Club juniors and home players want to train alone, without walking round the table to pick up balls after every few minutes. They need a table tennis robot with a catch net: it serves 40 mm balls from one end of the table, catches the returns and serves them again. The player sets speed, rate and sweep from their own end.

The buyer is a brand that sells online at a middle price. The robot travels by parcel, is finished at home with a screwdriver and stands folded in a hallway between sessions. Every part that arrives cracked, and every jam that the owner can't clear, comes back as a return.

The maker is a plastics moulder with a hand assembly line. It buys motors rather than making them, and each new mould must earn its place. Assembly must need no skilled adjustment.

Only low voltage may reach the robot. Anything that grips the table must suit tops 15 to 25 mm thick.

| Need | Target or limit |
|---|---|
| Yearly volume | 15,000 |
| Serving rate | 40 to 80 balls a minute |
| Ball speed | 5 to 18 m/s |
| Sweep | to both far corners of a 2,740 x 1,525 mm table |
| Spin | top, back, side and mixtures |
| Release height, level shot | 240 to 310 mm above the table |
| Balls held | 200; filling with 300 does no harm |
| Catch area | full 1,525 mm width; 650 mm high in the middle, 450 mm at the sides |
| Mass | 7 kg at most |
| Folded | 500 x 450 mm of floor, 1,200 mm high at most |
| Carton | longest side 1,000 mm at most |
| Supply | 12 V, 48 W, from 100 to 240 V mains |

# The design

**What the brief asks in numbers**

At 80 balls a minute there are 750 ms between shots. A 2.7 g ball at 18 m/s carries 0.44 J, so throwing takes little power. The harder problems are lifting balls singly out of a heap, holding the robot up and folding a catcher wider than the table.

**1. Hang it on the table**

A floor stand would have to put the muzzle about 1 m up and still resist the net's pull. Its mast and wide foot would take much of the carton and of the 7 kg. I hook the robot on the table's end instead: a padded plate lies on the top and two legs press up from below.

With 300 balls, but without the control box and adapter, it weighs about 62 N, and I take its centre of mass as 150 mm behind the edge. The plate bears 10 mm inside the edge and the leg tips 174 mm further in.
- Legs: 62 x 160 / 174 = 57 N, or 28 N each.
- Plate: 62 + 57 = 119 N.
- Leg tube, 12 x 1.5 mm steel: 28 N x 200 mm / 116 mm³ = 48 N/mm². S235 yields at 235, but the tips' preload comes on top and has to be worked out.

The legs swivel through 70° for folding. Fully out, their lever falls to 55 mm and the force triples, so in use they point forward, each 20° outward. Their screw tips take up the table's thickness.

**2. Collect low and lift in single file**

A hopper above the head would need about 11 litres for 200 balls, right in front of the net, and the returns would still have to be lifted into it. So the balls stay low. Two trays fall 3.3° to a trough, whose collector floor falls 6° to a pickup wheel at the foot of a column.

Four nylon fingers sweep balls round a ring wall, and a rib strips them off into a 43 mm channel. A springy check piece keeps the queue from running back. Three coil springs on the wheel stir the heap. The collector floor is antistatic PP, since balls cling to charged plastic.

**3. Feed drive**

Four fingers at 23 rpm give up to 92 balls a minute. A 370-size motor at 4,600 rpm needs 200:1, which three moulded spur stages give (78/14, 78/14 and 90/14). A bought gear motor would save assembly, but gears are what this maker can make itself.

The wheel has 0.35 N m, or 7 N at a finger 50 mm out. The seven balls that stand in the column weigh 0.19 N; the rest is for friction and the heap. The current limit holds a jam to 0.8 N m, or 16 N, then the drive backs off 40° and tries again.

**4. Two throwing wheels and a head that rolls**

One wheel ties spin to speed. Three wheels could give every spin from the control box, but need a third motor, driver and core in the lead. Two separately driven wheels set speed and amount of spin, and rolling the head sets its direction. The price is a walk to the robot to change direction, except for a plain reversal, which the dials can give.

The head clicks at eight positions, 45° apart. A stop limits it to 330° in all, which saves the motor leads.

The wheels are 50 mm across at the tread and leave a gap of 37 mm, so a ball presses 1.5 mm into each 4.9 mm tyre. At 9,170 rpm the rim runs at 24 m/s. Each 385-size motor gives 8 mN m there, or 7.7 W. A slipping ball takes 0.0027 x 18 x 24 = 1.2 J, which the pair replaces in about 76 ms.

**5. Sweep without sensors**

The swing axis lies 165 mm behind the edge. The far corners need atan(762.5 / 2,905) = 14.7° each way. An eccentric of 7.2 mm throw on a 26 mm arm gives asin(7.2 / 26) = 16.1°. A reversing motor would need end switches; the eccentric only turns one way.

The link's eyes have 0.25 mm of play, and the gear's axle and the swing pins 0.18 mm. Together they can cost 0.43 / (26 x cos 16.1°) = 0.017 rad, or 1.0°, which leaves 15.1°. A throw of 6.6 mm would give just 14.7° without play, and with it miss the corner by 2,905 x (tan 14.7° - tan 13.7°) = 54 mm. The swing bracket's slots pass the housing's ribs up to asin(9.2 / 29.5) = 18.2°, more than the swing and its play together.

The gear motor gives 0.11 N m at the eccentric: 15 N in the link and about 0.4 N m at mid-swing. Accelerating a 0.5 kg head at 23 cycles a minute takes about 0.01 N m.

**6. Tilt by hand**

The barrel tilts 25° down, for serves that bounce on the robot's half, and 30° up for lobs. The head's weight asks 0.5 x 9.81 x 0.074 = 0.36 N m. A knob on an M5 stud, 24 mm from the pivot, clamps the bracket; 300 N of clamping with friction of 0.2 on one face holds 1.4 N m.

**7. Trays and net that fold together**

The trays span about 1,575 mm over their rims. Each folds up 96°, past its balance, so it stays up. On the way its corner lifts the net pole on that side, so the net only slackens. The poles are 12 x 1 mm steel tube, and the side ones divide for packing.

The side poles' extensions run straight for 340 mm before they bend forward. That puts the net's upper corners 776 mm from the middle and 529 mm up, and at 450 mm up the net is 2 x (788 - 12 x 450 / 529) = 1,556 mm wide. With 300 mm it would be about 1,500 mm there, 25 mm too narrow.

**8. Power and leads**

The adapter keeps mains out of the robot. Running currents are 0.8 + 0.8 + 0.17 + 0.06 = 1.83 A. The motors start one after another, with each wheel held to 3 A. A 4 m, seven-core lead joins the control box to a board in the column. The feed's plug differs from the others, so it can't be swapped with them. The throwing leads hang in free loops that pay out as the head rolls. The power switch cuts every motor.

**Making**

At 15,000 a year a mould's cost spreads thinly, so the shaped plastic parts are moulded.

- ABS, moulded: trough, panels, column, housings, gear case and control box. Draft is mostly 0.6° to 1°, and 3° where mould halves shut on each other.
- PP, moulded: trays and collector floor. The trays are mirror images and need two large cavities.
- Glass-filled nylon, moulded: head carrier. One shape serves as both halves and saves a mould.
- Clear PC, moulded: column cover, swing bracket and swing gear cover. The column cover lets the owner see a jam.
- Acetal and nylon, moulded: gears, link, fingers and pickup wheel.
- Sponge rubber, moulded: tyres.
- Steel: tube, cut or bent and powder-coated; stamped galvanised brackets.
- Brass, turned: tilt knob and thumb screws. Zinc, die cast: column knobs.
- Spring wire: holding, detent and stirring springs. PTFE tube, cut: roll ring. Aluminium bar, sawn: pole spigots. Film and rubber sheet, die-cut: labels, face panels and table pad.
- Bought: motors, adapter, nets, connectors, switch, levelling feet and screws.

**Assembly and service**

1. Screw the panels to the trough, trapping the trays; add collector floor, table plate and legs.
2. Build the gearbox, fit it to the column from behind, then fit the pickup wheel from the front.
3. Add ball guide, junction board and swing unit.
4. Close the two carriers round the rear barrel, then add detents, motors, wheels and covers.
5. Hang the head, plug in the leads and close the column's back.
6. Lower the column into the base and tighten two knobs.
7. Fit the poles and net, and connect the control box.

No step needs skilled adjustment: the gears' centres are moulded in.

For a jam, the owner undoes two thumb screws and lifts off the clear cover. Jams in the bend or barrel must be tried too; if they stay stuck, the top housing needs an opening. The centre pole and pole extensions ship loose; four cross-head screws hold them.

**Check against the brief**

| Target | Verdict |
|---|---|
| Rate | to be tested: 92 a minute if every finger takes a ball, 80 if seven in eight do; 40 a minute by pulse width |
| Ball speed | rim reaches 24 m/s; slip and slow running to be tested |
| Far corners | met by the sum: 16.1° each way, less 1.0° for play, leaves 15.1° where 14.7° is needed; the sweep is to be tested |
| Spin | met, eight directions: top, back, sides and mixtures |
| Release height | met, 274 mm for 240 to 310 mm |
| Balls held | one layer in the trays plus the trough should hold 200; to be counted, and the trays tested with 300, or 8 N |
| Catch area | heights met: net about 740 mm for 650 mm in the middle, 530 mm for 450 mm at the sides; width met by the sum if the net's free edges stay straight: 1,575 mm at the trays and 1,556 mm at 450 mm up for 1,525 mm, to be measured with the nets strung |
| Mass | estimated 6 kg; to be weighed |
| Folded | met with the legs swivelled out, about 450 x 370 mm and 1,130 mm high for 500 x 450 mm and 1,200 mm |
| Carton | met, longest item about 875 x 325 mm for 1,000 mm |
| Parcel | not shown: packing must be designed and drop-tested |
| Supply | met at 22 W running, for 48 W; 3.8 A or 46 W as the second wheel starts, so feed and swing must start after the wheels; missed when a wheel is sped up in play, 3 + 0.8 + 0.17 + 0.06 = 4.03 A for 4 A, so the 3 A limit must come down |
| Table tops | not shown at 25 mm: such a top leaves only 1 mm at the legs and 0.5 mm at the control box, which bending tolerances can use up, so both need more room |
| Middle price | not costed; 37 plastic mouldings, bought parts and assembly must be priced before release |

Weak spots that stay open:
- The sweep's width is fixed, and short balls near the net don't reach the sidelines. At the ends of the swing, balls that land in the table's last 260 mm can go wide, by up to 2,905 x (tan 16.1° - tan 14.7°) = 76 mm at the end line. The player is to set the sweep, but the dial changes only its pace: the buyer must be asked, or the throw made adjustable from the control box.
- Wheel speeds run open loop and will drift as motors warm. If tests show too much, they need speed sensors.
- The centre pole's tapping screws run in plastic and won't stand frequent removal; threaded inserts and machine screws must replace them.

**Fingers at the tyres**

A finger can reach the tyres through the muzzle, whose face is 32.5 mm before the nip, and be hurt there. No opening that passes a 40 mm ball keeps a child's fingers out, so a yellow label on each face panel, next to the muzzle, warns to switch off first. Before release a safety test must show that touching the tyres at full speed doesn't injure. If it fails, the muzzle needs a guard that stops the wheels when touched.

design.py (build123d, millimetres) builds the pieces and their assembly, and ends with product, the parts list, where each made piece names the folder of its shop programs. Its other words: bodies: what moves as one, the first standing still; joins: how the copies of a body hold; joints: a tree, each at 0 in the pose drawn; stops: copies that meet at the end of a range; loops: pins that close a linkage; couples: gears, screws, belts and cables; followers: pushed along until they touch; springs: their two ends; cables: drawn only; order: each copy with the way it comes from, and how far; show: about six seconds of the product at work; comes_out: pulls right out; beside: lies by the product; slings: cloth or cord fast to two bodies; bends: pressed aside as the other moves; carries: the load of its use; yearly: how many are made in a year; spec: the ratings, loads, sizes and flows of such a product; drives: what moves each axis; tools: tool points with their payload. Part 1 of 5:

FILE: design.py
"""Two-wheel table tennis robot with its ball trough, trays, catch net and control box."""

import functools
from math import acos, atan2, cos, degrees, dist, hypot, pi, radians, sin, sqrt, tan

from build123d import *


DRAFT, SHUT_OFF = 0.6, 3  # of walls; of open ends and windows, where a mould's halves meet


def slope(depth, angle=DRAFT):
    return depth * tan(radians(angle))


def polar(r, angle, centre=(0, 0)):
    return centre[0] + r * cos(radians(angle)), centre[1] + r * sin(radians(angle))


def both(*spots):
    """The spots and their mirror images across the middle."""
    return [(s * u, v) for u, v in spots for s in (1, -1)]


def bearing_of(a, b):
    return degrees(atan2(b[1] - a[1], b[0] - a[0]))


def meeting(a, ra, b, rb, hand=1):
    """The point that lies ra from a and rb from b, to the left of the way from a to b for hand 1."""
    d = dist(a, b)
    return polar(ra, bearing_of(a, b) + hand * degrees(acos((ra**2 + d**2 - rb**2) / (2 * ra * d))), a)


def meshing(at, teeth, turn, other_at, other_teeth):
    """How far a gear is turned so that it meshes with one that is turned by turn."""
    line = bearing_of(at, other_at)
    return line + 180 + 180 / other_teeth - (turn - line) * teeth / other_teeth


# ---------------------------------------------------------------- general sizes
# x runs along the table's end, y away from the player from the table's edge; heights are from the playing surface.
BALL = 40  # ITTF ball
TABLE = 200  # playing surface above the base's feet
TABLE_TOP = 25  # thickness of the table top
COLUMN_Y = 202  # axis of the ball queue
BARREL_Z = 274
SWING_Y, TILT_Y, NIP_Y = 165, 143, 69  # swing pins, tilt pivot, throwing wheels
WALL = 2.5
COVE, SMALL_COVE, RIB_COVE = WALL / 2, 1, 0.6  # inside corners of the mouldings: between walls, between thinner ones, at the roots of ribs
PILOT = {2.2: 1.7, 2.9: 2.3, 3.5: 2.8}  # cored holes for tapping screws
CLEAR = {2.2: 2.5, 2.9: 3.2, 3.5: 3.9}
MODULE, BACKLASH, SHIFT = 0.7, 0.14, 0.3  # all gears
PINION = 14
GEAR_PLAY, COLLAR_H, COLLAR_WALL = 0.2, 0.6, 1  # a gear's end runs against a narrow collar

# ---------------------------------------------------------------- head, about the point between the wheels
BORE = 42
BARREL_R, HEAD_WALL = 27.5, 2.2
BOX_X0, BOX_X1, BOX_Y, BOX_Z0, BOX_Z1 = -16, 64, 30, 3, 79  # the upper housing; the lower one is the same, turned about the barrel
BOX_SEAM, BOX_EDGE, BOX_CORNER, BOX_BELLY = 20, 7, 9, 16.5
PRY_Y = 5  # notch at the seam
PANEL_INSET, FILM = 8, 0.3
WARNING, WARNING_AT = (48, 24), (24, 52)  # label beside the muzzle: switch off before you reach in
RING_R, RING_MOUTH, RING_T = 29.5, 23, 2.5
RING_NECK, RING_FLANGE, RING_KEY = 23.6, 25, 3
WHEEL_Z, WHEEL_D, WHEEL_W, HUB_D, TREAD_R = 43.5, 50, 14, 40, 22  # a ball squeezes each tread by 30 %
HUB_FACE = 2  # the shaft stands out so far for its clip
MOTOR_X, MOTOR_BOSS, MOTOR_HOLES, SHEET = 12, 10, 16, 1.5  # face of the 385 motor, its M2.5 holes, its bracket
MOTOR_D, MOTOR_PAD, PAD_SQUEEZE = 27.7, 3, 0.5  # a rubber pad in the cover presses the can into a saddle
FOOT_Z, FOOT_X, FOOT_Y = 26.5, 22, 19  # the bracket's seat and screws
PAD_SEAT = WHEEL_Z + MOTOR_D / 2 + MOTOR_PAD - PAD_SQUEEZE
LUG_X, LUG_Y, LUG_T = 31, 17, 3  # screws that join the halves
WELL_X, WELL_Y = 39.5, 19.5  # screws of the cover
LEAD_X, LEAD_Z = 51, 63  # where the motor's lead leaves
NECK_R, FLANGE_R, ROLL_PLAY = 23, 25, 0.2  # rear barrel
NOSE_Y, FLANGE_Y0, FLANGE_Y1, COLLAR_Y = 27.3, 31.5, 37, 39.7
DETENT_Y, DETENT_BALL, DETENT_DEEP, DETENT_TOP, DETENTS = 34.5, 4, 0.8, 37, 8
DETENT_PLUG, DETENT_THREAD, HALF_PEG = 4, 5.5, (32, 5)  # an M5 set screw closes each detent from outside
STOP_Y, STOP_PIN, TOOTH = 25, 3, 4.3  # roll stop
HOLD_WIRE, HOLD_BEND, HOLD_NIB, HOLD_FREE, HOLD_GROOVE = 0.6, 1.6, 1.6, 4, 1
HOLD_PATH = [(33, -10), (26.6, -10), (26.6, 2), (19, 14), (23, 20)]
HOLD_LEG = bearing_of(*HOLD_PATH[2:4])
HOLD_STOP = polar((HOLD_WIRE + HOLD_NIB) / 2, HOLD_LEG + 90, polar(4, HOLD_LEG, HOLD_PATH[2]))
RAIL_X, RAIL_Z = 14.8, 13
BRACKET_W, BRACKET_L, BRACKET_HEEL, BRACKET_FOOT, BRACKET_TOP, BRACKET_CHAMFER = 25, 46, 5, 15, 9, 4
ROLL = (-190, 140)  # reaches all eight detents, backspin among them
ROLL_RING = (50.4, 46.2, 4)  # outside, bore, length
DETENT_COIL, DETENT_WIRE, DETENT_FREE = 3.8, 0.5, 13
DETENT_Z = FLANGE_R - DETENT_DEEP + DETENT_BALL / 2
DETENT_SEAT = DETENT_Z + sqrt(DETENT_BALL**2 - (DETENT_COIL - 2 * DETENT_WIRE) ** 2) / 2

# ---------------------------------------------------------------- neck and swing bracket
OVERHANG = TILT_Y - NIP_Y
TILT, TILT_RELIEF = (-25, 30), (8.5, 6)  # the barrel's mouth is cut back above and below
LOCK_R, LOCK_X, LOCK_STUD, PIVOT_X = 24, 28.2, 9.5, 27.7
KNOB_D, KNOB_L, KNOB_NECK, KNOB_NECK_L = 12, 17, 9, 4
CHEEK_X, CHEEK_GAP, YOKE_Z, YOKE_T = 31, 28.4, 24.5, 2.7
CHEEK_HEEL, SHROUD_R, SHROUD_SPAN, WAIST = -17.5, 29.5, (-24, 14), (24.6, -13.3)  # each cheek runs on as a shroud that keeps fingers out of the top housing's mouth
SWING_PIN, ARM_PIN = 4, 5
ARM = polar(26, 20)  # the link's pin on the bracket

# ---------------------------------------------------------------- top of the column, about the axis of the queue
COLUMN_TOP, ROOF_Z, CAP_TOP = 214, 301.3, 344
TOP_X, TOP_FRONT, COVER_Y, BACK_Y = 33.3, -40, -25, 45.5
LEDGE = BARREL_Z - YOKE_Z - 0.8  # the swing bracket stands here on its washer
CAP_X, CAP_Y0, CAP_Y1, CAP_SCREW = 32.5, 18, 50, (24.8, 42)
SHELF_X, SHELF_Y, DECK_X, DECK_Z, DECK_T = 32, 67, 29.5, 311, 2
TOP_FRONT_SCREW, TOP_REAR_SCREW, UPPER_LEAD = (27, 219), (12, 219), (0, 244)
MOTOR_CORD, CORD_HOLE, MAIN_CORD, MAIN_HOLE = 3.2, (10, 9), 6, (11.1, 10)  # a motor's JST XH plug, 7.3 x 5.7, passes its bush's hole
SIDE_LABEL, SIDE_LABEL_AT, CAP_LIP = (62, 40), (2, 268), 2
SWING_GEAR, SWING_TEETH, SWING_Z, SWING_FACE = (0, 42), 60, 304.3, 4.5
THROW, ECCENTRIC_D, LINK, LINK_Z, LINK_T = 7.2, 21, 74.26, 301.4, 2.5  # swings the head 16.1 degrees each way; the table's far corners need 14.7, and play takes up to 1
SWING_LEAD, AXLE_SEAT, SWING_HUB = (25.5, 26), 6, 9.6
SWING_BORE = (3.05, 2.55)  # across, and over the flat: it slides on the N20's D shaft of 3
CRUSH_D, CRUSH_H, CRUSH_L, CRUSH_TAPER = 0.8, 0.1, 2, 4  # a rib on that flat
SWING_MOTOR = polar(MODULE * (SWING_TEETH + PINION) / 2, 209, SWING_GEAR)
SWING_MOTOR_SCREWS = [(SWING_MOTOR[0] + s * 4.5, SWING_MOTOR[1]) for s in (1, -1)]
LINK_EYE = (ARM[0], ARM[1] + SWING_Y - COLUMN_Y)
ECCENTRIC = meeting(SWING_GEAR, THROW, LINK_EYE, LINK)

# ---------------------------------------------------------------- column and pickup, (x, z)
FACE_Y, CHANNEL = -16, 21.5  # front of the column; half the ball channel
FLANK = [(33, COLUMN_TOP), (42, -12), (66, -34), (66, -72)]
WING, WING_Y = [(35, 206), (42.5, 130), (48, 10), (48, -20)], 30
EAR_X, EAR_Y, EAR_TOP, EAR_LOW, RIM_Z = 83, 33, 6.5, -45, 3
CLAMP_X, CLAMP_Y, CLAMP_D, CLAMP_H, CLAMP_THREAD, FLUTES = 64.5, 263.3, 19, 16, 11.5, 12  # the column's knobs
COVER_X, COVER_T, COVER_KNEE, COVER_RIBS, COVER_RAIL = 24.3, 2, -21, [166 - 46 * k for k in range(5)], 2.5
THUMB_X, THUMB_Z, PEG_X, COVER_EAR = 30.5, (142, 19), -27.5, 3
THUMB_D, THUMB_L, THUMB_FLANGE, THUMB_FLANGE_T, THUMB_STUD = 8.5, 17, 12, 2, 8.5
LABEL_W, LABEL_Z0, LABEL_Z1, CORNER_Z = 30, 36, 97, 207
QUEUE_Z, QUEUE, MUZZLE_BALL = -25, 7, (-24, -1.35)
PICKUP, RING, EXIT = (0, -102), 59.5, 31  # the wheel's centre, its ring wall, where the balls leave it
STRIPPER, STRIPPER_T, STRIPPER_BEND = 16.5, 2.2, 50  # the rib that leads the balls from the wheel into the column
APRON_START, APRON_HOLE, RING_GAP = 15, 56, 38  # the apron closes over a ball only where its weight has seated it
PICKUP_R, FINGER_R, FINGER_SCREW, FINGERS, FINGER_T, PICKUP_Y = 17, 52, 12.3, 4, 3, 2
FINGER_ANGLES = [360 / FINGERS * (k + 0.5) for k in range(FINGERS)]
STIR_D, STIR_WIRE, STIR_PITCH, STIR_L = 8, 1.2, 1.25, {"Short": 40, "Medium": 60, "Long": 85}
STIR_SPLAY, STIR_PEG = {"Short": 33, "Medium": -28, "Long": 3}, STIR_D - 2 * STIR_WIRE + 0.25  # the tips sweep a circle of 75
STALK_D, STALK_FORK, STALK_ARM, STALK_FOOT = 12, 25, 18, 2.5
TRANSFER_TEETH, MAIN_TEETH, GEAR_FACE, PINION_FACE, GEAR_PIN = 78, 90, 4.5, 6, 3  # 200:1 in all
PLATE_Y, GEAR_Y, GEAR_STEP, GEAR_CAP_Y, GEAR_LUG = 28, 31.2, 5.5, 48, 4.3
SHAFT_D, SHAFT_Y, DRIVE_D, DRIVE_FLATS, DRIVE_GATE = 12, 14, 8.5, 6, 2.9  # the main gear's shaft
FEED_MOTOR, MOTOR_SEAT = (-50, -44), 2
FEED_BORE = (1.94, 1.55)  # across, and over the flat: pressed on the motor's shaft of 2
PINION_HUB_D, PINION_HUB = 8, PINION_FACE - GEAR_FACE  # the feed pinion's plain hub turns between the heads of the motor's screws
STAGE, LAST_STAGE = MODULE * (TRANSFER_TEETH + PINION) / 2, MODULE * (MAIN_TEETH + PINION) / 2
TRANSFER_1 = polar(STAGE, -26, FEED_MOTOR)
TRANSFER_2 = meeting(TRANSFER_1, STAGE, PICKUP, LAST_STAGE)
FEED_SCREWS = [polar(8.5, 64 + a, FEED_MOTOR) for a in (0, 180)]
GEAR_SCREWS = [(-48, -86), (43, -92), (0, -144)]
CHECK_SCREW, CHECK_T, CHECK_W, CHECK_NOSE = (13, 3), 1.5, 12, 15
CHECK_Z = QUEUE_Z - sqrt((BALL / 2) ** 2 - (CHECK_NOSE + CHANNEL - BALL / 2) ** 2)
GUIDE_SCREW, GUIDE_Y, GUIDE_BEND = (10, 204), 31, 30
BACK_SCREWS, BACK_BOSS_Y = [(14, 180), (14, 30)], 34
JUNCTION, JUNCTION_SIZE, JUNCTION_Y, JUNCTION_HOLE = (0, 118), (46, 60), 30, 17
JUNCTION_SCREWS = both((JUNCTION_HOLE, JUNCTION[1]))
UPPER_PLUG, SWING_PLUG, FEED_PLUG, MAIN_PLUG = 0, 17, -17, 11  # along the board's top and lower edge
LOWER_LEAD, LOWER_PLUG, MAIN_LEAD = (-28, 160), 106, (26, 16)

# ---------------------------------------------------------------- base, about the middle of the table's edge
FRONT_Y, REAR_Y, PANEL_X, PANEL_DEEP = 26, 256, 170, 15  # inner faces of the two panels
FRONT_RIM, ARCH_X, ARCH_Z = -12, 135, -186
LIP_X, LIP_Z, LEDGE_X, LEDGE_Z, SUMP_X, SUMP_Z = 150, -79, 76.5, -105.5, 65, -168  # the trough's floor
RAMP_Y, RAMP_Z = 150, -82  # on each side of the column the floor falls forward
FRONT_SCREWS, REAR_SCREWS = ([(160, LIP_Z - 6), (95, z), (45, SUMP_Z - 6)] for z in (-101.5, -87))  # of the trough
SCOOP_SCREWS, SCOOP_RISE, SCOOP_Y = [(71, 42), (71, 170)], 6, COLUMN_Y + 10  # it meets the ring wall just behind the fingers
TRAY_PIVOT, TRAY_END, TRAY_HIGH, TRAY_WALL, TRAY_FLANGE = (130, -28), 775, -44, 3, 15
TRAY_EAR, TRAY_EAR_IN, STUB, HOOKS, HOOK_H = 33, 8.5, 12, (232, 440, 648), 10
END_HOOKS, LIFTER_R, TRAY_FOLD, POLE_FOLD = (70, 200), 1.4, 96, 54  # folded, the trays lean inward on their stops and keep the poles up
HEEL_X, HEEL_Z, HEEL_H, HEEL_RUN = PANEL_X + 2, -124, 12, 128  # under each wall of a tray, 90 below its pivot
RIM_X, RIM_Y, RIM_FALL = TRAY_END + TRAY_FLANGE - 3, REAR_Y + TRAY_FLANGE, (RIM_Z - FRONT_RIM) / (REAR_Y - FRONT_Y)
HINGE_Y, HINGE_Z, HINGE_PIN, HINGE_HEAD, HINGE_LABEL = 13, 10.5, 8, (12, 2), (84, 13)
HINGE_PIN_L, HINGE_GROOVE, HINGE_CLIP = 40, 36, (12, 6, 0.7)  # DIN 6799 clip
WAVE_D, WAVE_BORE, WAVE_T, WAVE_HIGH = 14, 8.2, 0.15, 0.6  # wave washers of 25 N, 1.08 high when free
POST_X0, POST_X1, POST_TOP, BAR_X, BAR_Y = 52, 72, 19, 48, -1
HEAD_SEAT, WASHER_SEAT = POST_X1 - slope(FRONT_Y - HINGE_Y) - HINGE_HEAD[1], POST_X0 + slope(FRONT_Y - HINGE_Y) - WAVE_HIGH
CLIP_X = HEAD_SEAT - HINGE_GROOVE
PLATE_R, PLATE_CENTRE, PLATE_T, PAD_T, PLATE_PITCH, PLATE_SCREW = 51.5, -19, 3, 2, 16.5, (41.5, 12.5)
PLATE_RIBS, PLATE_RIB, PLATE_WALL, BAR_LIP, PLATE_TOP = [PLATE_PITCH * k for k in range(-2, 3)], 2.2, 3.3, 7, 18
INNER_SCREW = (1.5 * PLATE_PITCH, PLATE_SCREW[1])  # a second pair under the bar's lip
RIB, RIB_DEEP, CROSS_RIB, REAR_RIB = 1.7, 20, -92, 105
TUBE, TUBE_WALL, LEG_WALL = 12, 1, 1.5
LEG_X, LEG_TOP, LEG_LOW, LEG_REACH, LEG_BEND, LEG_PIN_Z, CLAMP_T = 25, -77, -175, 200, 25, -112, 4.7
TIP_T, TIP_GAP, TIP_FLANGE, TIP_STUD = 11, 1, 2, 25  # screw tips; on a top of 12.5 they keep 11 of thread
LEG_END = -TABLE_TOP - TIP_T - TIP_GAP - TIP_FLANGE
LEG_PATH = [(0, 0, LEG_TOP), (0, 0, LEG_LOW), (0, -LEG_REACH, LEG_LOW), (0, -LEG_REACH, LEG_END)]
LEG_SPREAD, LEG_FOLD = 20, 70
LEG_Y = FRONT_Y - WALL - RIB_DEEP
LEG_SPAN, LEG_ROWS, LEG_RIB, CLAMP_RIB = 50.5, (-86, -142), 2.6, 21
LEG_SCREWS = [(x, z) for x in (-LEG_SPAN, 0, LEG_SPAN) for z in LEG_ROWS]
POLE_Y, POLE_PIVOT, POLE_RISE, POLE_TAIL, POLE_L, POLE_PIN = 280, (32, -32), 37, 10, 305, 5
POLE_BEND, EXTENSION = 240, (340, 55, 190)  # extension: straight, bend, straight
SPIGOT_D, SPIGOT_L, SPIGOT_SCREW, SPIGOT_HOLE = 9.5, 80, 20, 4.5  # a slip fit; an M4 screw through each tube draws it tight and clocks the bend
CENTRE_FOOT, CENTRE_KNEE, CENTRE_BEND, CENTRE_TOP, CENTRE_SCREWS = -108, 300, 40, 400, [(0, -20), (0, -95)]
STOP_POST, SADDLE = 9, 1.6
LOW_POST = polar((TUBE + STOP_POST) / 2, POLE_RISE - 90, polar(45, POLE_RISE, POLE_PIVOT))
HIGH_POST = polar((TUBE + STOP_POST) / 2, POLE_RISE + POLE_FOLD + 90, polar(24, POLE_RISE + POLE_FOLD, POLE_PIVOT))
HUB_Y = POLE_Y + TUBE / 2
NET_Y, NET_ARCH, NET_KNEE, LOOP = RIM_Y + 0.3, 24, 325, (16.8, 11.7, 25)
NET_HEM, HEM_TAPE = 0.3, 6  # above the tray's rim
MESH, YARN, NET_T = 12, 1.4, 0.6

# ---------------------------------------------------------------- control box
CASE, CASE_FOOT, CASE_SEAM, CASE_TOP = (160, 90), 3, 26, 40
CASE_AT, ADAPTER_AT, MAINS_AT, STRAP_AT = (400, -90), (640, -190), (500, -300), (330, -210)
SIDE_NETS_AT, HANK_AT, HANK_R, HANK_QUARTERS = [(-400, -90), (-490, -90)], (330, 225), 95, 21  # the main lead's spare length lies in a hank
CASE_SCREWS = [(70, 35), (70, -35)]
BOARD, BOARD_AT, BOARD_T, BOARD_HOLES = (104, 62), (-10, 0), 1.6, [(47, 26), (47, -26)]
DIALS = [(26 * k - 39, -12) for k in range(4)]  # upper wheel, lower wheel, feed, swing
SWITCH_AT, INLET_Y, SOCKET_Z = (60, -12), 15, 15
SUPPLY_PADS, LEAD_HEADER = [(46, 13), (46, 6)], (-39, 17)  # on the board
JAW_W, JAW_T, JAW_GAP, JAW_LOW, JAW_REACH, JAW_CHAMFER = 60, 2, 32.5, -11, (32, 45), 5
JAW_STUD, JAW_SCREW, JAW_PAD, CLINCH_D = (18, 18.6), 20, (18, 34), 8.7
POT_HOLES, MOTOR_OHMS = (1.1, 2.2), (200, 15, 15, 70)  # pins and lugs; swing, wheels and feed as they run
BOARD_Z = CASE_TOP - HEAD_WALL - 10 - BOARD_T


# ---------------------------------------------------------------- sketch planes and features


def level(z):
    """Sketch plane (x, y) at a height; depth runs up."""
    return Plane.XY.offset(z)


def front(y):
    """Sketch plane (x, z); depth runs toward the player."""
    return Plane.XZ.offset(-y)


def side(x):
    """Sketch plane (y, z); depth runs to the right."""
    return Plane.YZ.offset(x)


def outline(*corners):
    """A face through corners (u, v) or (u, v, radius)."""
    ends = []
    for before, corner, after in zip(corners[-1:] + corners[:-1], corners, corners[1:] + corners[:1]):
        at, radius = Vector(*corner[:2]), sum(corner[2:])
        a, b = (Vector(*before[:2]) - at).normalized(), (Vector(*after[:2]) - at).normalized()
        half = acos(a.dot(b)) / 2
        run = radius / tan(half)
        ends.append((at + a * run, at + (a + b).normalized() * (radius / sin(half) - radius) if radius else None, at + b * run))
    edges = []
    for (start, middle, end), following in zip(ends, ends[1:] + ends[:1]):
        if middle is not None:
            edges.append(Edge.make_three_point_arc(start, middle, end))
        if (following[0] - end).length > 1e-6:
            edges.append(Edge.make_line(end, following[0]))
    face = Face(Wire(edges))
    return face if face.normal_at().Z > 0 else -face


def symmetric(*half):
    """An outline from its right half."""
    return outline(*half, *[(-c[0], *c[1:]) for c in reversed(half) if c[0]])


def rect(u0, u1, v0, v1, r=0):
    return outline((u0, v0, r), (u1, v0, r), (u1, v1, r), (u0, v1, r))


def disc(d, at=(0, 0)):
    return Face(Wire.make_circle(d / 2, Plane((*at, 0))))


def bar(a, b, width):
    """A strip with round ends from a to b."""
    angle = degrees(atan2(b[1] - a[1], b[0] - a[0]))
    return outline(*[(*polar(width / sqrt(2), angle + turn, end), width / 2) for end, turn in ((b, -45), (b, 45), (a, 135), (a, 225))])


def flatted(d, flat, twice=False):
    """A circle with one flat toward +v, flat from its far side, or with two, flat apart."""
    return (disc(d) & rect(-d, d, -flat / 2 if twice else -d, flat / 2 if twice else flat - d / 2)).face()


def prism(plane, face, depth, draft=0):
    """The face extruded from the plane; with draft it narrows on its way."""
    solid = Solid.extrude(face.face(), (0, 0, depth))
    if draft:
        walls = [f for f in solid.faces() if abs(f.normal_at().Z) < 0.5]
        solid = solid.draft(walls, Plane.XY, draft if depth > 0 else -draft)
    return solid.moved(plane.location)


def pad(plane, face, depth, draft=0):
    add(prism(plane, face, depth, draft))


def pocket(plane, face, depth, draft=0):
    add(prism(plane, face, depth, draft), mode=Mode.SUBTRACT)


def cone(plane, spot, d, depth, draft=0):
    seat = Plane(plane.from_local_coords((*spot, 0)), plane.x_dir, plane.z_dir * (1 if depth > 0 else -1))
    return Solid.make_cone(d / 2, d / 2 - slope(abs(depth), draft), abs(depth), seat) if draft else Solid.make_cylinder(d / 2, abs(depth), seat)


def bosses(plane, spots, d, depth, draft=DRAFT):
    add([cone(plane, spot, d, depth, draft) for spot in spots])


def posts(plane, spots, d, depth, radius=RIB_COVE):
    """Drafted bosses that stand on the plane, d across at the root, with a cove round each."""
    toe = d / 2 + radius
    post = turned((0, -0.5), (toe, -0.5), (toe, 0), (d / 2, 0, radius), (d / 2 - slope(abs(depth)), abs(depth)), (0, abs(depth)))
    add([Plane(plane.from_local_coords((*spot, 0)), plane.x_dir, plane.z_dir * (1 if depth > 0 else -1)) * post for spot in spots])


def holes(plane, spots, d, depth, draft=0, lead=0):
    """Round holes from the plane, with a lead-in chamfer."""
    for spot in spots:
        add(cone(plane, spot, d, depth, draft), mode=Mode.SUBTRACT)
        if lead:
            add(cone(plane, spot, d + 2 * lead, 1.5 * lead * (1 if depth > 0 else -1), 45), mode=Mode.SUBTRACT)


def pilots(plane, spots, screw, depth):
    """Cored holes for tapping screws."""
    holes(plane, spots, PILOT[screw] + slope(abs(depth)), depth, DRAFT, lead=0.3)


def turned(*profile, axis=Axis.Z, arc=360):
    """A solid of revolution from corners (radius, place along the axis)."""
    plane = Plane.XY if axis == Axis.Y else Plane.XZ
    return Solid.revolve(outline(*profile).moved(plane.location), arc, axis)


def rounded(solid, edges, radius):
    return solid.fillet(radius, list(edges))


def edges_in(plane, solid):
    return [e for e in solid.edges() if all(abs(plane.to_local_coords(e @ t).Z) < 1e-4 for t in (0, 0.5, 1))]


def dish(plane, face, depth, radius=COVE):
    """The room of a drafted pocket whose floor lies in the plane and is rounded into its walls."""
    room = prism(plane, face, depth, -DRAFT)
    return rounded(room, edges_in(plane, room), radius)


def rooted(solid, plane, way, radius=COVE):
    """The solid from the plane on, toward way, on a thin sole into which a cove runs all round its foot."""
    foot = solid.split(plane, Keep.TOP if way > 0 else Keep.BOTTOM)
    box, spare = plane.to_local_coords(foot).bounding_box(), 2 * radius
    whole = foot + prism(plane, rect(box.min.X - spare, box.max.X + spare, box.min.Y - spare, box.max.Y + spare), -way * 0.5)
    sole = whole.faces().filter_by(plane).filter_by(lambda f: f.inner_wires())[0]
    return rounded(whole.solid(), sole.inner_wires()[0].edges(), radius)


def footed(plane, face, depth, radius=RIB_COVE):
    """A drafted block on the plane, with a cove round its root."""
    return rooted(prism(plane, face, depth, DRAFT), plane, 1 if depth > 0 else -1, radius)


def rib(plane, a, b, thick, high, radius=RIB_COVE):
    """A drafted rib from a to b on the plane, with a cove on each side of its root."""
    start, end = (plane.from_local_coords((*spot, 0)) for spot in (a, b))
    up, toe = plane.z_dir * (1 if high > 0 else -1), thick / 2 + radius
    section = symmetric((toe, -0.5), (toe, 0), (thick / 2, 0, radius), (thick / 2 - slope(abs(high)), abs(high)))
    return prism(Plane(start, up.cross(end - start), end - start), section, (end - start).length)


def gear_face(teeth, shift=0.0, turn=0.0):
    """Involute teeth of 20 degrees, with a tooth's middle at the angle turn."""
    pitch = MODULE * teeth / 2
    base, tip, root = pitch * cos(radians(20)), pitch + MODULE * (1 + shift), pitch - MODULE * (1.25 - shift)
    involute = lambda r: tan(acos(min(base / r, 1))) - acos(min(base / r, 1))
    thick = (MODULE * (pi / 2 + 2 * shift * tan(radians(20))) - BACKLASH / 2) / (2 * pitch)
    half = lambda r: degrees(thick + involute(pitch) - involute(r))
    foot, edges = max(base, root), []
    for k in range(teeth):
        at = lambda r, s, step=0: polar(r, turn + (k + step) * 360 / teeth + s * half(r))
        for s in (-1, 1):
            edges.append(Edge.make_three_point_arc(at(foot, s), at((foot + tip) / 2, s), at(tip, s)))
            if foot > root:
                edges.append(Edge.make_line(at(root, s), at(foot, s)))
        edges += [Edge.make_line(at(tip, -1), at(tip, 1)), Edge.make_line(at(root, 1), at(root, -1, 1))]
    face = Face(Wire(edges))
    return face if face.normal_at().Z > 0 else -face

# ---------------------------------------------------------------- head


def housing_base(inset=0.0):
    """The part of a wheel housing between the barrel and the seam."""
    solid = prism(level(BOX_SEAM), rect(0, BOX_X1 - inset, inset - BOX_Y, BOX_Y - inset), BOX_Z0 + inset - BOX_SEAM, DRAFT)
    solid = rounded(solid, solid.edges().filter_by(Axis.Y).group_by(Axis.Z)[0].sort_by(Axis.X)[-1:], BOX_BELLY - inset)
    rims = [e for e in solid.edges() if abs(e.center().Y) > BOX_Y / 2 and e.center().X > 1 and e.center().Z < BOX_SEAM - 0.01]
    return rounded(solid, rims, BOX_EDGE - inset)


def housing_top(inset=0.0):
    """The part of a wheel housing beyond the seam."""
    solid = prism(level(BOX_SEAM), rect(BOX_X0 + inset, BOX_X1 - inset, inset - BOX_Y, BOX_Y - inset), BOX_Z1 - inset - BOX_SEAM, DRAFT)
    solid = rounded(solid, solid.edges().filter_by(Axis.Y).group_by(Axis.Z)[-1], BOX_CORNER - inset)
    rims = [e for e in solid.edges() if abs(e.center().Y) > BOX_Y - inset - 2 and e.center().Z > BOX_SEAM + 0.01]
    return rounded(solid, rims, BOX_EDGE - inset)


def make_head_carrier():
    """Half of the front barrel with the base of one housing; two alike close round the rear barrel."""
    inside, journal, lip, top, web = BARREL_R - HEAD_WALL, NECK_R + ROLL_PLAY, RING_NECK + ROLL_PLAY, DETENT_TOP + DETENT_PLUG, BOX_Z0 + BOX_EDGE
    slab = lambda y0, y1: prism(level(BARREL_R + 1), rect(-BOX_X1, BOX_X1, y0, y1), -BARREL_R - 1, DRAFT)
    with BuildPart() as carrier:
        add(housing_base())
        add(housing_base(HEAD_WALL), mode=Mode.SUBTRACT)
        add(cone(front(BOX_X1), (0, 0), 2 * BARREL_R, 2 * BOX_X1) & slab(-BOX_Y, COLLAR_Y))
        for end in (-BOX_Y, BOX_Y - BOX_EDGE):
            pad(front(end), outline((20, 0), (BARREL_R, 0), (BARREL_R + slope(web, SHUT_OFF), web), (20, web)), -BOX_EDGE)
        pad(level(0), rect(-LUG_X - 4.5, LUG_X + 4.5, BOX_EDGE - BOX_Y, BOX_Y - BOX_EDGE, 3), LUG_T)
        root = (disc(2 * BARREL_R) + rect(-LUG_X, 0, 0, LUG_T)).face()
        root = root.fillet_2d(0.8, [root.vertices().sort_by_distance((-BARREL_R, LUG_T, 0))[0]])
        pad(front(BOX_Y - BOX_EDGE), root & rect(-LUG_X, 0, 0, 2 * LUG_T), 2 * (BOX_Y - BOX_EDGE))
        pad(level(LUG_T), rect(20, LUG_X + 4.5, BOX_EDGE - BOX_Y, BOX_Y - BOX_EDGE, 3), 0.5)
        pocket(level(LUG_T + 3), rect(BARREL_R + 0.1, LUG_X + 2.3, 4 - LUG_Y, LUG_Y - 4, 1), -3.4)
        bosses(level(LUG_T), [(LUG_X, s * LUG_Y) for s in (1, -1)], 6.2, 8)
        bosses(level(FOOT_Z), [(FOOT_X, s * FOOT_Y) for s in (1, -1)], 6, -17, -DRAFT)
        bosses(level(BOX_SEAM), [(WELL_X, s * WELL_Y) for s in (1, -1)], 6, BOX_Z0 + 1 - BOX_SEAM, -DRAFT)
        saddle = symmetric((BOX_Y - 1.2, BOX_Z0 + 1, BOX_EDGE - 1), (BOX_Y - 1.2, BOX_SEAM - 0.5), (14.5, BOX_SEAM - 0.5), (12, WHEEL_Z - 9)) - disc(MOTOR_D, (0, WHEEL_Z))
        add(rib(level(BOX_Z0 + HEAD_WALL), (WELL_X, -BOX_Y), (WELL_X, BOX_Y), 2, WHEEL_Z, SMALL_COVE) & prism(side(WELL_X - 3), saddle, 6))
        bosses(level(top), [(0, DETENT_Y)], 8.2, inside - top, -DRAFT)
        holes(front(BOX_X1), [(0, 0)], 2 * inside, 2 * BOX_X1)
        for bore, y0, y1 in ((lip, -BOX_Y, 2.2 - BOX_Y), (journal, NOSE_Y - TOOTH - 0.7, NOSE_Y), (journal, FLANGE_Y1 + ROLL_PLAY, COLLAR_Y)):  # ribs for the spin ring and the roll joint
            add(prism(front(BOX_X1), disc(2 * inside + 1) - disc(2 * bore), 2 * BOX_X1) & slab(y0, y1))
        for s in (1, -1):  # four rails guide the ball
            rail = (disc(2 * inside + 2) - disc(2 * inside + 0.1) + Pos(s * RAIL_X, RAIL_Z) * symmetric((0.8, 0), (0.9, 8.5))).face()
            rail = rail.fillet_2d(RIB_COVE, [v for v in rail.vertices() if RAIL_Z + 1 < v.Y and hypot(v.X, v.Y) < inside + 0.1])
            add(prism(front(BOX_X1), rail & rect(s * (RAIL_X - 3), s * (RAIL_X + 3), 0, BARREL_R), 2 * BOX_X1) & slab(5 - BOX_Y, NOSE_Y - TOOTH - 0.6))
        holes(front(4.9 - BOX_Y), [(0, 0)], BORE, -BOX_Y - NOSE_Y)
        pocket(level(0), rect(-BOX_X1, BOX_X1, -BOX_X1, BOX_X1), -BOX_X1)
        pocket(level(20), rect(-WHEEL_W / 2 - 1.2, WHEEL_W / 2 + 1.2, -22, 22, 2), 10)
        (x0, y0), (x1, _) = HOLD_PATH[:2]
        g = HOLD_WIRE / 2 + 0.02  # each half keeps its own holding spring, whose heel lies fast in a groove
        pocket(level(0), outline((x0 + 0.2, y0 - g), (x1 - g, y0 - g, HOLD_BEND + g), (x1 - g, y0 + 5), (20, y0 + 5), (20, 22), (x1 + 1.2, 22), (x1 + 1.2, y0 + 2.5),
                                 (x1 + g, y0 + 2.5), (x1 + g, y0 + g, HOLD_BEND - g), (x0 + 0.2, y0 + g)), HOLD_GROOVE)
        x, y = HOLD_STOP  # the spring presses on this nib until a ball lifts it off
        nib = prism(level(HOLD_GROOVE), rect(x, BARREL_R, y - HOLD_NIB / 2, y + HOLD_NIB / 2), BARREL_R) + cone(level(0), (x, y), HOLD_NIB, BARREL_R)
        add(nib & cone(front(BOX_X1), (0, 0), 2 * inside + 1, 2 * BOX_X1))
        for s in (1, -1):
            pocket(level(0), rect(s * 20, s * (RING_FLANGE + 0.2), -BOX_Y, 2.3 - BOX_Y), RING_KEY / 2 + 0.1)
        bosses(level(0), [HALF_PEG], 2.5, -2.5, 3)  # a peg in a hole of the other half locates them
        holes(level(0), [(-HALF_PEG[0], HALF_PEG[1])], 2.6, LUG_T, lead=0.3)
        holes(level(BARREL_R), [(0, STOP_Y)], STOP_PIN - 0.03, -6, lead=0.3)  # reamed
        holes(level(inside - 1), [(0, DETENT_Y)], DETENT_BALL + 0.5, top - inside + 1, DRAFT)
        holes(level(top), [(0, DETENT_Y)], 5, -DETENT_THREAD)  # M5
        holes(level(0), [(-LUG_X, s * LUG_Y) for s in (1, -1)], CLEAR[2.9], LUG_T)
        pilots(level(0), [(LUG_X, s * LUG_Y) for s in (1, -1)], 2.9, 9)
        pilots(level(FOOT_Z), [(FOOT_X, s * FOOT_Y) for s in (1, -1)], 2.9, -9)
        pilots(level(BOX_SEAM), [(WELL_X, s * WELL_Y) for s in (1, -1)], 2.9, -12.5)
    return carrier.part


def make_wheel_cover():
    wells = [(WELL_X, s * WELL_Y) for s in (1, -1)]
    with BuildPart() as cover:
        add(housing_top())
        add(housing_top(HEAD_WALL), mode=Mode.SUBTRACT)
        bosses(level(BOX_SEAM), wells, 8.8, BOX_Z1 - BOX_SEAM - 1, -DRAFT)
        holes(level(BOX_SEAM + 2), wells, 6, BOX_Z1 - BOX_SEAM, -DRAFT)
        holes(level(BOX_SEAM), wells, CLEAR[2.9], 2)
        bosses(level(PAD_SEAT), [(WELL_X, 0)], 10, BOX_Z1 - 1 - PAD_SEAT, -DRAFT)
        holes(level(PAD_SEAT), [(WELL_X, 0)], 6.6, BOX_Z1 - HEAD_WALL - PAD_SEAT, DRAFT)
        holes(front(BOX_X1), [(0, 0)], 2 * BARREL_R + 0.3, 2 * BOX_X1)
        pocket(side(BOX_X1 + 1), rect(PRY_Y - 2.5, PRY_Y + 2.5, BOX_SEAM - 2, BOX_SEAM + 3, 1), -4)
        pocket(front(BOX_Y + 1), Pos(LEAD_X, LEAD_Z) * flatted(*CORD_HOLE, True), 5)
    return cover.part


def make_face_panel():
    x0, x1, z0, z1 = BOX_X0 + PANEL_INSET, BOX_X1 - PANEL_INSET, BOX_Z0 + PANEL_INSET, BOX_Z1 - PANEL_INSET
    with BuildPart() as panel:
        pad(level(0), outline((x0, z0), (x1, z0, BOX_BELLY - PANEL_INSET + 2), (x1, z1, 1), (x0, z1, 1)), FILM)
        holes(level(0), [(0, 0)], 2 * RING_R + 1, FILM)
    return panel.part


def make_spin_ring():
    with BuildPart() as ring:
        add(turned((RING_MOUTH, RING_T, 0.6), (RING_R, RING_T, 1), (RING_R, 0), (RING_NECK, 0), (RING_NECK, -2.4), (RING_FLANGE, -2.4), (RING_FLANGE, -4.6), (BORE / 2 + 0.3, -4.6)))
        for s in (1, -1):
            pad(level(0), rect(s * (RING_NECK - 0.5), s * (RING_FLANGE - 0.1), -RING_KEY / 2, RING_KEY / 2), -2.4)
    return ring.part


def make_motor_bracket():
    """Its foot lies on z = 0, and the motor's face on x = 0."""
    axis, corner = WHEEL_Z - FOOT_Z, 2 * SHEET
    with BuildPart() as bracket:
        pad(front(BRACKET_W / 2), outline((-SHEET, 0, corner), (BRACKET_FOOT, 0), (BRACKET_FOOT, SHEET), (0, SHEET, SHEET), (0, axis + BRACKET_TOP), (-SHEET, axis + BRACKET_TOP)), BRACKET_W)
        pad(level(0), rect(BRACKET_HEEL, BRACKET_FOOT, -BRACKET_L / 2, BRACKET_L / 2), SHEET)
        for s in (1, -1):
            pocket(side(1), outline((s * (BRACKET_W / 2 - BRACKET_CHAMFER), axis + BRACKET_TOP), (s * BRACKET_W / 2, axis + BRACKET_TOP - BRACKET_CHAMFER), (s * BRACKET_W / 2, axis + BRACKET_TOP)), -4)
        holes(side(0), [(0, axis)], MOTOR_BOSS + 0.1, -SHEET)
        holes(side(0), both((MOTOR_HOLES / 2, axis)), 2.7, -SHEET)
        holes(level(0), [(FOOT_X - MOTOR_X, s * FOOT_Y) for s in (1, -1)], CLEAR[2.9], SHEET)
    return bracket.part


def make_wheel_hub():
    """The motor lies toward +z."""
    half = WHEEL_W / 2
    with BuildPart() as hub:
        add(turned((0, HUB_FACE), (HUB_D / 2 - 1.8, HUB_FACE), (HUB_D / 2 - 1.7, -half), (HUB_D / 2 - 0.4, -half), (HUB_D / 2 - 0.08, 0.6 - half), (HUB_D / 2 + 0.06, half - 1.2), (HUB_D / 2 + 1.2, half - 1.2),
                   (HUB_D / 2 + 1.2, half), (HUB_D / 2 - 1.6, half), (HUB_D / 2 - 1.7, HUB_FACE + 2), (3.5, HUB_FACE + 2), (3.4, MOTOR_X - 2.5), (0, MOTOR_X - 2.5)))
        pocket(level(MOTOR_X - 2.5), flatted(2.24, 1.95), -MOTOR_X)  # pressed on the 2.3 shaft
        holes(level(MOTOR_X - 2.5), [(0, 0)], 2.9, -0.6, 45)
    return hub.part


def make_tyre():
    half = WHEEL_W / 2 - 0.6
    edge = WHEEL_D / 2 + TREAD_R - sqrt(TREAD_R**2 - half**2)
    with BuildPart() as tyre:
        with BuildSketch(Plane.XZ):
            with BuildLine():
                Polyline((edge, half), (HUB_D / 2 + 0.1, half), (HUB_D / 2 + 0.1, -half), (edge, -half))  # bonded, or it would lift off at speed
                ThreePointArc((edge, -half), (WHEEL_D / 2, 0), (edge, half))
            make_face()
        revolve(axis=Axis.Z)
        fillet(tyre.edges().filter_by(GeomType.CIRCLE).filter_by(lambda e: abs(e.radius - edge) < 0.01), 0.8)
    return tyre.part


def bent(corners, radius, d, wall=0):
    """Wire or tube along straights with bends of one radius."""
    path = FilletPolyline(*corners, radius=radius).wire()
    start = Plane(path @ 0, z_dir=path % 0)
    return Solid.sweep(Face(Wire.make_circle(d / 2, start), [Wire.make_circle(d / 2 - wall, start)] if wall else []), path)


def make_holding_spring():
    wire = bent(HOLD_PATH, HOLD_BEND, HOLD_WIRE)
    with BuildPart() as spring:
        add(wire)
    return spring.part


def make_tube(outside, inside, length):
    """Cut tube, rings, washers and coil springs, from z = 0."""
    with BuildPart() as tube:
        with BuildSketch():
            Circle(outside / 2)
            if inside:
                Circle(inside / 2, mode=Mode.SUBTRACT)
        extrude(amount=length)
    return tube.part


def make_roll_ring():
    return make_tube(*ROLL_RING)


def make_detent_spring():
    return make_tube(DETENT_COIL, DETENT_COIL - 2 * DETENT_WIRE, DETENT_TOP - DETENT_SEAT)


# ---------------------------------------------------------------- neck and swing unit


def make_rear_barrel():
    """About the tilt pivot."""
    nose, flange0, flange1, collar = (y - OVERHANG for y in (NOSE_Y, FLANGE_Y0, FLANGE_Y1, COLLAR_Y))
    flank = lambda r, s: polar(hypot(r, STOP_PIN / 2), s * ((ROLL[1] - ROLL[0]) / 2 + degrees(atan2(STOP_PIN / 2, r))))
    with BuildPart() as barrel:
        add(turned((0, nose - TOOTH), (NECK_R - 0.4, nose - TOOTH), (NECK_R - 0.35, nose), (NECK_R - 0.05, nose + 0.3), (NECK_R, flange0), (FLANGE_R - 0.06, flange0), (FLANGE_R, flange1), (NECK_R, flange1), (NECK_R, collar + 0.5),
                   (NECK_R + 0.5, collar + 1.5), (NECK_R + 0.5, 7), (0, 7), axis=Axis.Y))
        pocket(front(nose), Rot(0, 0, 90 + sum(ROLL) / 2) * outline(flank(18, 1), flank(40, 1), (-40, 40), (40, 40), (40, -40), (-40, -40), flank(40, -1), flank(18, -1)), TOOTH + 1)  # leaves the stop tooth
        for s, relief in zip((1, -1), TILT_RELIEF):
            pocket(side(-BARREL_R), outline((7, s * 6), (-relief, s * 24), (8, s * 24), (8, s * 6)), 2 * BARREL_R)
            bosses(side(s * PIVOT_X), [(0, 0)], 10, -s * 8, -1)
        bosses(side(LOCK_X), [(-LOCK_R, 0)], 11, -8, -1)
        pad(side(20), rect(-LOCK_R, 0, -1, 1), 6)
        holes(front(nose - TOOTH), [(0, 0)], BORE, nose - TOOTH - 9, -DRAFT)
        holes(front(flange0), [polar(FLANGE_R - DETENT_DEEP + DETENT_BALL / 2 + 0.1, 360 / DETENTS * k) for k in range(DETENTS)], DETENT_BALL + 0.26, flange0 - flange1, DRAFT)
        for s in (1, -1):
            holes(side(s * PIVOT_X), [(0, 0)], 3.95, -s * 5)  # M3 insert
        holes(side(LOCK_X), [(-LOCK_R, 0)], 5.95, -8)  # M5 insert
    return barrel.part


def make_tilt_knob():
    """Its shoulder is z = 0."""
    with BuildPart() as knob:
        add(turned((0, -LOCK_STUD), (1.9, -LOCK_STUD), (2.5, 0.6 - LOCK_STUD), (2.5, -1.6), (1.9, -1.6), (1.9, 0), (KNOB_NECK / 2, 0), (KNOB_NECK / 2, KNOB_NECK_L), (KNOB_D / 2 - 0.8, KNOB_NECK_L), (KNOB_D / 2, KNOB_NECK_L + 0.8),
                   (KNOB_D / 2, KNOB_L - 1.2), (KNOB_D / 2 - 1.2, KNOB_L), (0, KNOB_L)))
    return knob.part


def bracket_inside():
    """The room between the bracket's cheeks and shrouds, which widens before and behind its waist."""
    (wide, end), heel = polar(SHROUD_R, SHROUD_SPAN[1]), CHEEK_HEEL + 0.8
    stations = [(CHEEK_GAP, heel - 40), (CHEEK_GAP - slope(40), heel), WAIST, (wide - 2.3, -3), (wide - 2, end)]
    high = lambda y: YOKE_Z - YOKE_T + slope(abs(y - WAIST[1]))
    room = Solid.make_loft([rect(-x, x, -high(y), high(y), COVE).outer_wire().moved(front(y).location) for x, y in stations], ruled=True)
    return [room, prism(front(end), rect(-CHEEK_X, CHEEK_X, -high(end), high(end)), -10, -DRAFT)]


def shroud():
    """The right one's plan, with stock for the coves inside; its outside is round about the swing axis."""
    start, end = (polar(SHROUD_R, angle) for angle in SHROUD_SPAN)
    inner = Wire.make_polygon([end, (end[0] - 3.5, end[1]), (WAIST[0] - 1.5, WAIST[1]), (CHEEK_X - 4, CHEEK_HEEL), (CHEEK_X, CHEEK_HEEL), start], close=False)
    plan = Face(Wire([*inner.edges(), Edge.make_three_point_arc(start, (SHROUD_R, 0), end)]))
    return plan.fillet_2d(COVE, [plan.vertices().sort_by_distance((*start, 0))[0]])


def make_swing_bracket():
    """About the swing pins, on the barrel's axis."""
    pivot, heel = TILT_Y - SWING_Y, CHEEK_HEEL
    end = lambda angle: polar(LOCK_R, 180 - angle, (pivot, 0))
    with BuildPart() as bracket:
        pad(side(CHEEK_X), outline((heel, -YOKE_Z), (heel, YOKE_Z), (pivot - 7, YOKE_Z), (pivot - 28, 17, 5), (pivot - 32, 0, 30), (pivot - 29, -15, 5), (pivot - 7, -YOKE_Z)), -4)
        pad(side(-CHEEK_X), outline((heel, -YOKE_Z), (heel, YOKE_Z), (pivot - 7, YOKE_Z), (pivot - 13, 0, 20), (pivot - 7, -YOKE_Z)), 4)
        edge = [(-CHEEK_X, heel), (-CHEEK_X, pivot - 6), (-22, pivot - 6), (-12, pivot + 6, 3), (12, pivot + 6, 3), (22, pivot - 6), (CHEEK_X, pivot - 6), (CHEEK_X, heel)]
        pad(level(-YOKE_Z), outline(*edge, (26, -12), (27.6, -3), (6, 6, 5), (-6, 6, 5), (-27.6, -3), (-26, -12)), 5)
        pad(level(YOKE_Z), outline(*edge, (26, -12), (27.6, -3), (ARM[0] + 3.7, ARM[1] + 3.4, 3.2), (ARM[0] - 3.5, ARM[1] + 3.4, 3.2), (6, 6), (-6, 6, 5), (-27.6, -3), (-26, -12)), -5)
        blade = prism(level(-YOKE_Z), shroud(), 2 * YOKE_Z) - prism(front(-9.2), rect(0, CHEEK_X, -1.6, 1.6), -20)  # the slot passes the housing's rib
        add([blade, blade.mirror(Plane.YZ)])
        add(bracket_inside(), mode=Mode.SUBTRACT)
        shoulder = LINK_Z - 0.3 - BARREL_Z - YOKE_Z  # a shoulder and a rib brace the link's pin
        bosses(level(YOKE_Z), [ARM], ARM_PIN + 1.2, shoulder)
        pad(level(YOKE_Z), bar((ARM[0] - 1.5, ARM[1] - 13), ARM, 2.2), shoulder)
        bosses(level(YOKE_Z), [ARM], ARM_PIN, LINK_Z + LINK_T + 0.3 - BARREL_Z - YOKE_Z)
        pilots(level(LINK_Z + LINK_T + 0.3 - BARREL_Z), [ARM], 2.2, -7)
        holes(level(-YOKE_Z), [(0, 0)], SWING_PIN + 0.2, 2 * YOKE_Z)
        holes(side(-CHEEK_X), [(pivot, 0)], 4.2, 2 * CHEEK_X)
        holes(side(CHEEK_X), [end(a) for a in TILT], 5, -4)  # the slot's ends are the tilt stops
        with BuildSketch(side(CHEEK_X)):
            with BuildLine():
                slot = ThreePointArc(end(TILT[0] + 1.2), end(0), end(TILT[1] - 1.2))
            SlotArc(slot, 5.5)
        extrude(amount=-4, mode=Mode.SUBTRACT)
    return bracket.part


def top_plan(inset=0.0, nose=TOP_FRONT):
    return rect(inset - TOP_X, TOP_X - inset, nose, BACK_Y + WALL - inset, 3.5 - inset)


def under_ledge():
    """The room beneath the top housing's nose."""
    return prism(side(-40), outline((TOP_FRONT - 30, COLUMN_TOP - 1), (COVER_Y + 0.15, COLUMN_TOP - 1), (COVER_Y - 0.25, LEDGE - 3, 8), (TOP_FRONT - 30, LEDGE - 3)), 80)


def top_inside(z):
    return TOP_X - WALL - slope(z - COLUMN_TOP)


def swing_window():
    """The mouth of the top housing, in which the bracket swings."""
    ceiling = ROOF_Z - WALL + 0.05
    return prism(front(COVER_Y + 6), symmetric((top_inside(LEDGE) + 0.05, LEDGE), (top_inside(ceiling) + 0.05, ceiling)), 60, -DRAFT)

def make_top_housing():
    """The column's pieces lie about the queue's axis at the height of the table."""
    pivot, ledge, ceiling = (0, SWING_Y - COLUMN_Y), LEDGE, ROOF_Z - WALL
    with BuildPart() as housing:
        pad(level(COLUMN_TOP), top_plan(), ROOF_Z - COLUMN_TOP, DRAFT)
        add(under_ledge(), mode=Mode.SUBTRACT)
        pocket(front(FACE_Y), rect(-40, 40, 0, COLUMN_TOP), FACE_Y - SHELF_Y, -DRAFT)  # the column's top rises with its draft
        room = prism(level(COLUMN_TOP), top_plan(WALL, COVER_Y + WALL), ceiling - COLUMN_TOP, DRAFT)
        add(rounded(room, edges_in(level(ceiling), room), 0.8), mode=Mode.SUBTRACT)
        add(swing_window(), mode=Mode.SUBTRACT)
        for s in (1, -1):  # ribs keep the ball centred from the bend to the swing axis
            pad(front(COVER_Y + 6), rect(s * (CHANNEL + 0.4), s * (top_inside(BARREL_Z) + 0.8), BARREL_Z - 1.1, BARREL_Z + 1.1), COVER_Y + 6 - pivot[1], DRAFT)
        pad(front(COVER_Y + 6), rect(-0.9, 0.9, BARREL_Z + CHANNEL + 0.1, ceiling + 1), 10, DRAFT)
        pad(level(ceiling), rect(-SHELF_X, SHELF_X, BACK_Y - 4, SHELF_Y, 3), WALL)
        rear, half = BACK_Y + WALL - slope(ceiling - COLUMN_TOP), TOP_X - 4.5  # a cove under the shelf
        pad(side(-half), outline((rear - 1, ceiling + 1), (rear - 1, ceiling - COVE), (rear, ceiling - COVE), (rear, ceiling, COVE), (rear + COVE, ceiling), (rear + COVE, ceiling + 1)), 2 * half)
        bosses(level(ledge), [pivot], 9, -6.5)
        pad(level(ledge), rect(-4.4, 4.4, pivot[1], COVER_Y + WALL), -1)
        bosses(level(ceiling + 0.4), [pivot], 9, 6.7)
        bosses(level(DECK_Z), both(CAP_SCREW), 4.8, ROOF_Z - DECK_Z, -DRAFT)
        holes(level(ledge - 6.5), [pivot], SWING_PIN - 0.06, 10, lead=0.3)
        holes(level(ceiling + 7.1), [pivot], SWING_PIN - 0.06, -8, lead=0.3)
        bosses(level(ROOF_Z), [SWING_MOTOR], 6, SWING_Z - 0.6 - ROOF_Z)  # a collar keeps the pinion on its shaft
        holes(level(ROOF_Z), [SWING_MOTOR], 3.8, SWING_Z - ROOF_Z)
        bosses(level(ceiling), [SWING_GEAR], 8, WALL - AXLE_SEAT - 1.8)
        holes(level(ROOF_Z), [SWING_GEAR], SWING_PIN - 0.06, -AXLE_SEAT, lead=0.3)
        pocket(level(ROOF_Z), Pos(*SWING_LEAD) * rect(-3.2, 3.2, -4, 4, 0.5), -WALL)  # passes the swing lead's plug
        pocket(level(ROOF_Z), rect(16, top_inside(ceiling) - 0.3, TOP_FRONT - 2, pivot[1] + 21, 1), -WALL - 0.1)  # the arm's pin swings here
        pilots(level(DECK_Z), both(CAP_SCREW), 2.2, -8)
        holes(front(COVER_Y), both(TOP_FRONT_SCREW), CLEAR[2.9], -WALL - 0.5)
        holes(front(BACK_Y + WALL), both(TOP_REAR_SCREW), CLEAR[2.9], WALL + 0.5)
        pocket(front(BACK_Y + WALL), Pos(*UPPER_LEAD) * flatted(*CORD_HOLE, True), WALL + 0.5)
    return housing.part


def make_swing_link():
    with BuildPart() as link:
        pad(level(0), rect(0, LINK, -3.5, 3.5), LINK_T)
        bosses(level(0), [(0, 0)], ECCENTRIC_D + 4, LINK_T, 0)
        bosses(level(0), [(LINK, 0)], ARM_PIN + 4.5, LINK_T, 0)
        holes(level(0), [(0, 0)], ECCENTRIC_D + 0.3, LINK_T)
        holes(level(0), [(LINK, 0)], ARM_PIN + 0.2, LINK_T)
    return link.part


def gear_body(teeth, width, hub, hollow=-1):
    """A moulded wheel from z = 0 down: teeth on a rim, a web 2 thick and a hub; it is hollow below, or for hollow 1 above."""
    pad(level(0), gear_face(teeth, -SHIFT), -width)
    rim = MODULE * (teeth / 2 - 1.25 - SHIFT) - 1.8
    floor, mouth = (-2, -width) if hollow < 0 else (2 - width, 0)
    add(turned((hub / 2, floor), (rim - 0.1, floor), (rim, mouth), (hub / 2 - 0.1, mouth)), mode=Mode.SUBTRACT)


def make_swing_gear():
    """The eccentric lies toward +x and stands up; the gear is fitted upside down."""
    with BuildPart() as gear:
        gear_body(SWING_TEETH, SWING_FACE, SWING_HUB + 0.2)
        bosses(level(-SWING_FACE), [(0, 0)], SWING_HUB, SWING_Z + SWING_FACE + GEAR_PLAY + COLLAR_H - DECK_Z)
        bosses(level(0), [(THROW, 0)], ECCENTRIC_D, SWING_Z - ROOF_Z, 0)
        pocket(level(SWING_Z - ROOF_Z), disc(ECCENTRIC_D - 4, (THROW, 0)) - disc(8), ROOF_Z - SWING_Z)
        holes(level(SWING_Z - ROOF_Z), [(0, 0)], SWING_PIN + 0.15, ROOF_Z - DECK_Z, lead=0.3)
    return gear.part


def make_pinion(bore, flat, width, hub=0):
    with BuildPart() as pinion:
        pad(level(hub), gear_face(PINION, SHIFT), width - hub)
        if hub:
            bosses(level(hub), [(0, 0)], PINION_HUB_D, -hub)
        pocket(level(0), flatted(bore, flat), width)
        holes(level(0), [(0, 0)], bore + 0.6, 0.5, 45)
    return pinion.part


def make_swing_pinion():
    """The gear motor's shaft bears only a light push, so a crush rib alone grips it; the flat drives."""
    (bore, flat), width = SWING_BORE, SWING_FACE + 0.5
    blank = make_pinion(bore, flat, width)
    with BuildPart() as pinion:
        add(blank)
        bosses(level(width), [(0, flat - bore / 2 + CRUSH_D / 2 - CRUSH_H)], CRUSH_D, -CRUSH_L, CRUSH_TAPER)
    return pinion.part


def under_deck():
    """The room before the gear cover's skirt, whose ends lean."""
    end = CAP_Y1 + 1
    return prism(side(-PANEL_X), outline((end, DECK_Z), (FACE_Y, DECK_Z), (FACE_Y, ROOF_Z), (end + slope(DECK_Z - ROOF_Z, SHUT_OFF), ROOF_Z)), 2 * PANEL_X)


def make_swing_gear_cover():
    """Clear deck that carries the swing motor and shows behind the cap."""
    top, step = DECK_Z + DECK_T, CAP_Y1 + 0.3
    with BuildPart() as cover:
        pad(level(ROOF_Z), rect(-SHELF_X, SHELF_X, step, SHELF_Y, 3), top - ROOF_Z, DRAFT)
        room = prism(level(ROOF_Z), rect(1.7 - SHELF_X, SHELF_X - 1.7, step - 3, SHELF_Y - 1.7, 1.5), DECK_Z - ROOF_Z, DRAFT)
        add(rounded(room, edges_in(level(DECK_Z), room), SMALL_COVE), mode=Mode.SUBTRACT)
        add(under_deck(), mode=Mode.SUBTRACT)
        pad(level(DECK_Z), rect(-DECK_X, DECK_X, CAP_Y0 + HEAD_WALL + 0.5, step + 3, 2), DECK_T)
        bosses(level(top), [SWING_GEAR], 7.6, 4.4)
        bosses(level(DECK_Z), [SWING_GEAR], SWING_PIN + 2 * COLLAR_WALL, -COLLAR_H)
        holes(level(DECK_Z - COLLAR_H), [SWING_GEAR], SWING_PIN + 0.1, COLLAR_H + DECK_T + 2.6, lead=0.3)  # blind, so the axle is captive
        holes(level(DECK_Z), [SWING_MOTOR], 4.2, DECK_T)  # N20 face: boss 4, two M1.6 at 9
        holes(level(DECK_Z), SWING_MOTOR_SCREWS, 1.8, DECK_T)
        holes(level(DECK_Z), SWING_MOTOR_SCREWS, 3.6, 0.5)
        holes(level(DECK_Z), both(CAP_SCREW), CLEAR[2.2], DECK_T)
        pocket(level(DECK_Z), bar(SWING_LEAD, (SHELF_X, SWING_LEAD[1]), 5), DECK_T)
    return cover.part


def cap_body(inset=0.0):
    solid = prism(level(ROOF_Z), rect(inset - CAP_X, CAP_X - inset, CAP_Y0 + inset, CAP_Y1 - inset, 4 - inset), CAP_TOP - inset - ROOF_Z, DRAFT)
    return rounded(solid, solid.edges().group_by(Axis.Z)[-1], 3 - inset)


def make_motor_cap():
    top = DECK_Z + DECK_T
    with BuildPart() as cap:
        add(cap_body())
        pad(level(ROOF_Z), rect(1 - CAP_X, CAP_X - 1, CAP_Y0 - 1.2, CAP_Y0 + 4, 1), CAP_LIP)
        add(cap_body(HEAD_WALL), mode=Mode.SUBTRACT)
        bosses(level(top), both(CAP_SCREW), 7, CAP_TOP - top - 1, -DRAFT)
        holes(level(top + 1.6), both(CAP_SCREW), 4.6, CAP_TOP - top, -DRAFT)
        holes(level(top), both(CAP_SCREW), CLEAR[2.2], 2)
        pocket(level(ROOF_Z), rect(-DECK_X - 0.4, DECK_X + 0.4, CAP_Y1 - 4.5, CAP_Y1 + 1), top + 0.2 - ROOF_Z, DRAFT)
        pocket(level(ROOF_Z), rect(-14, 21, CAP_Y0 - 2, CAP_Y0 + 4), SWING_Z - ROOF_Z)  # the link passes here
    return cap.part
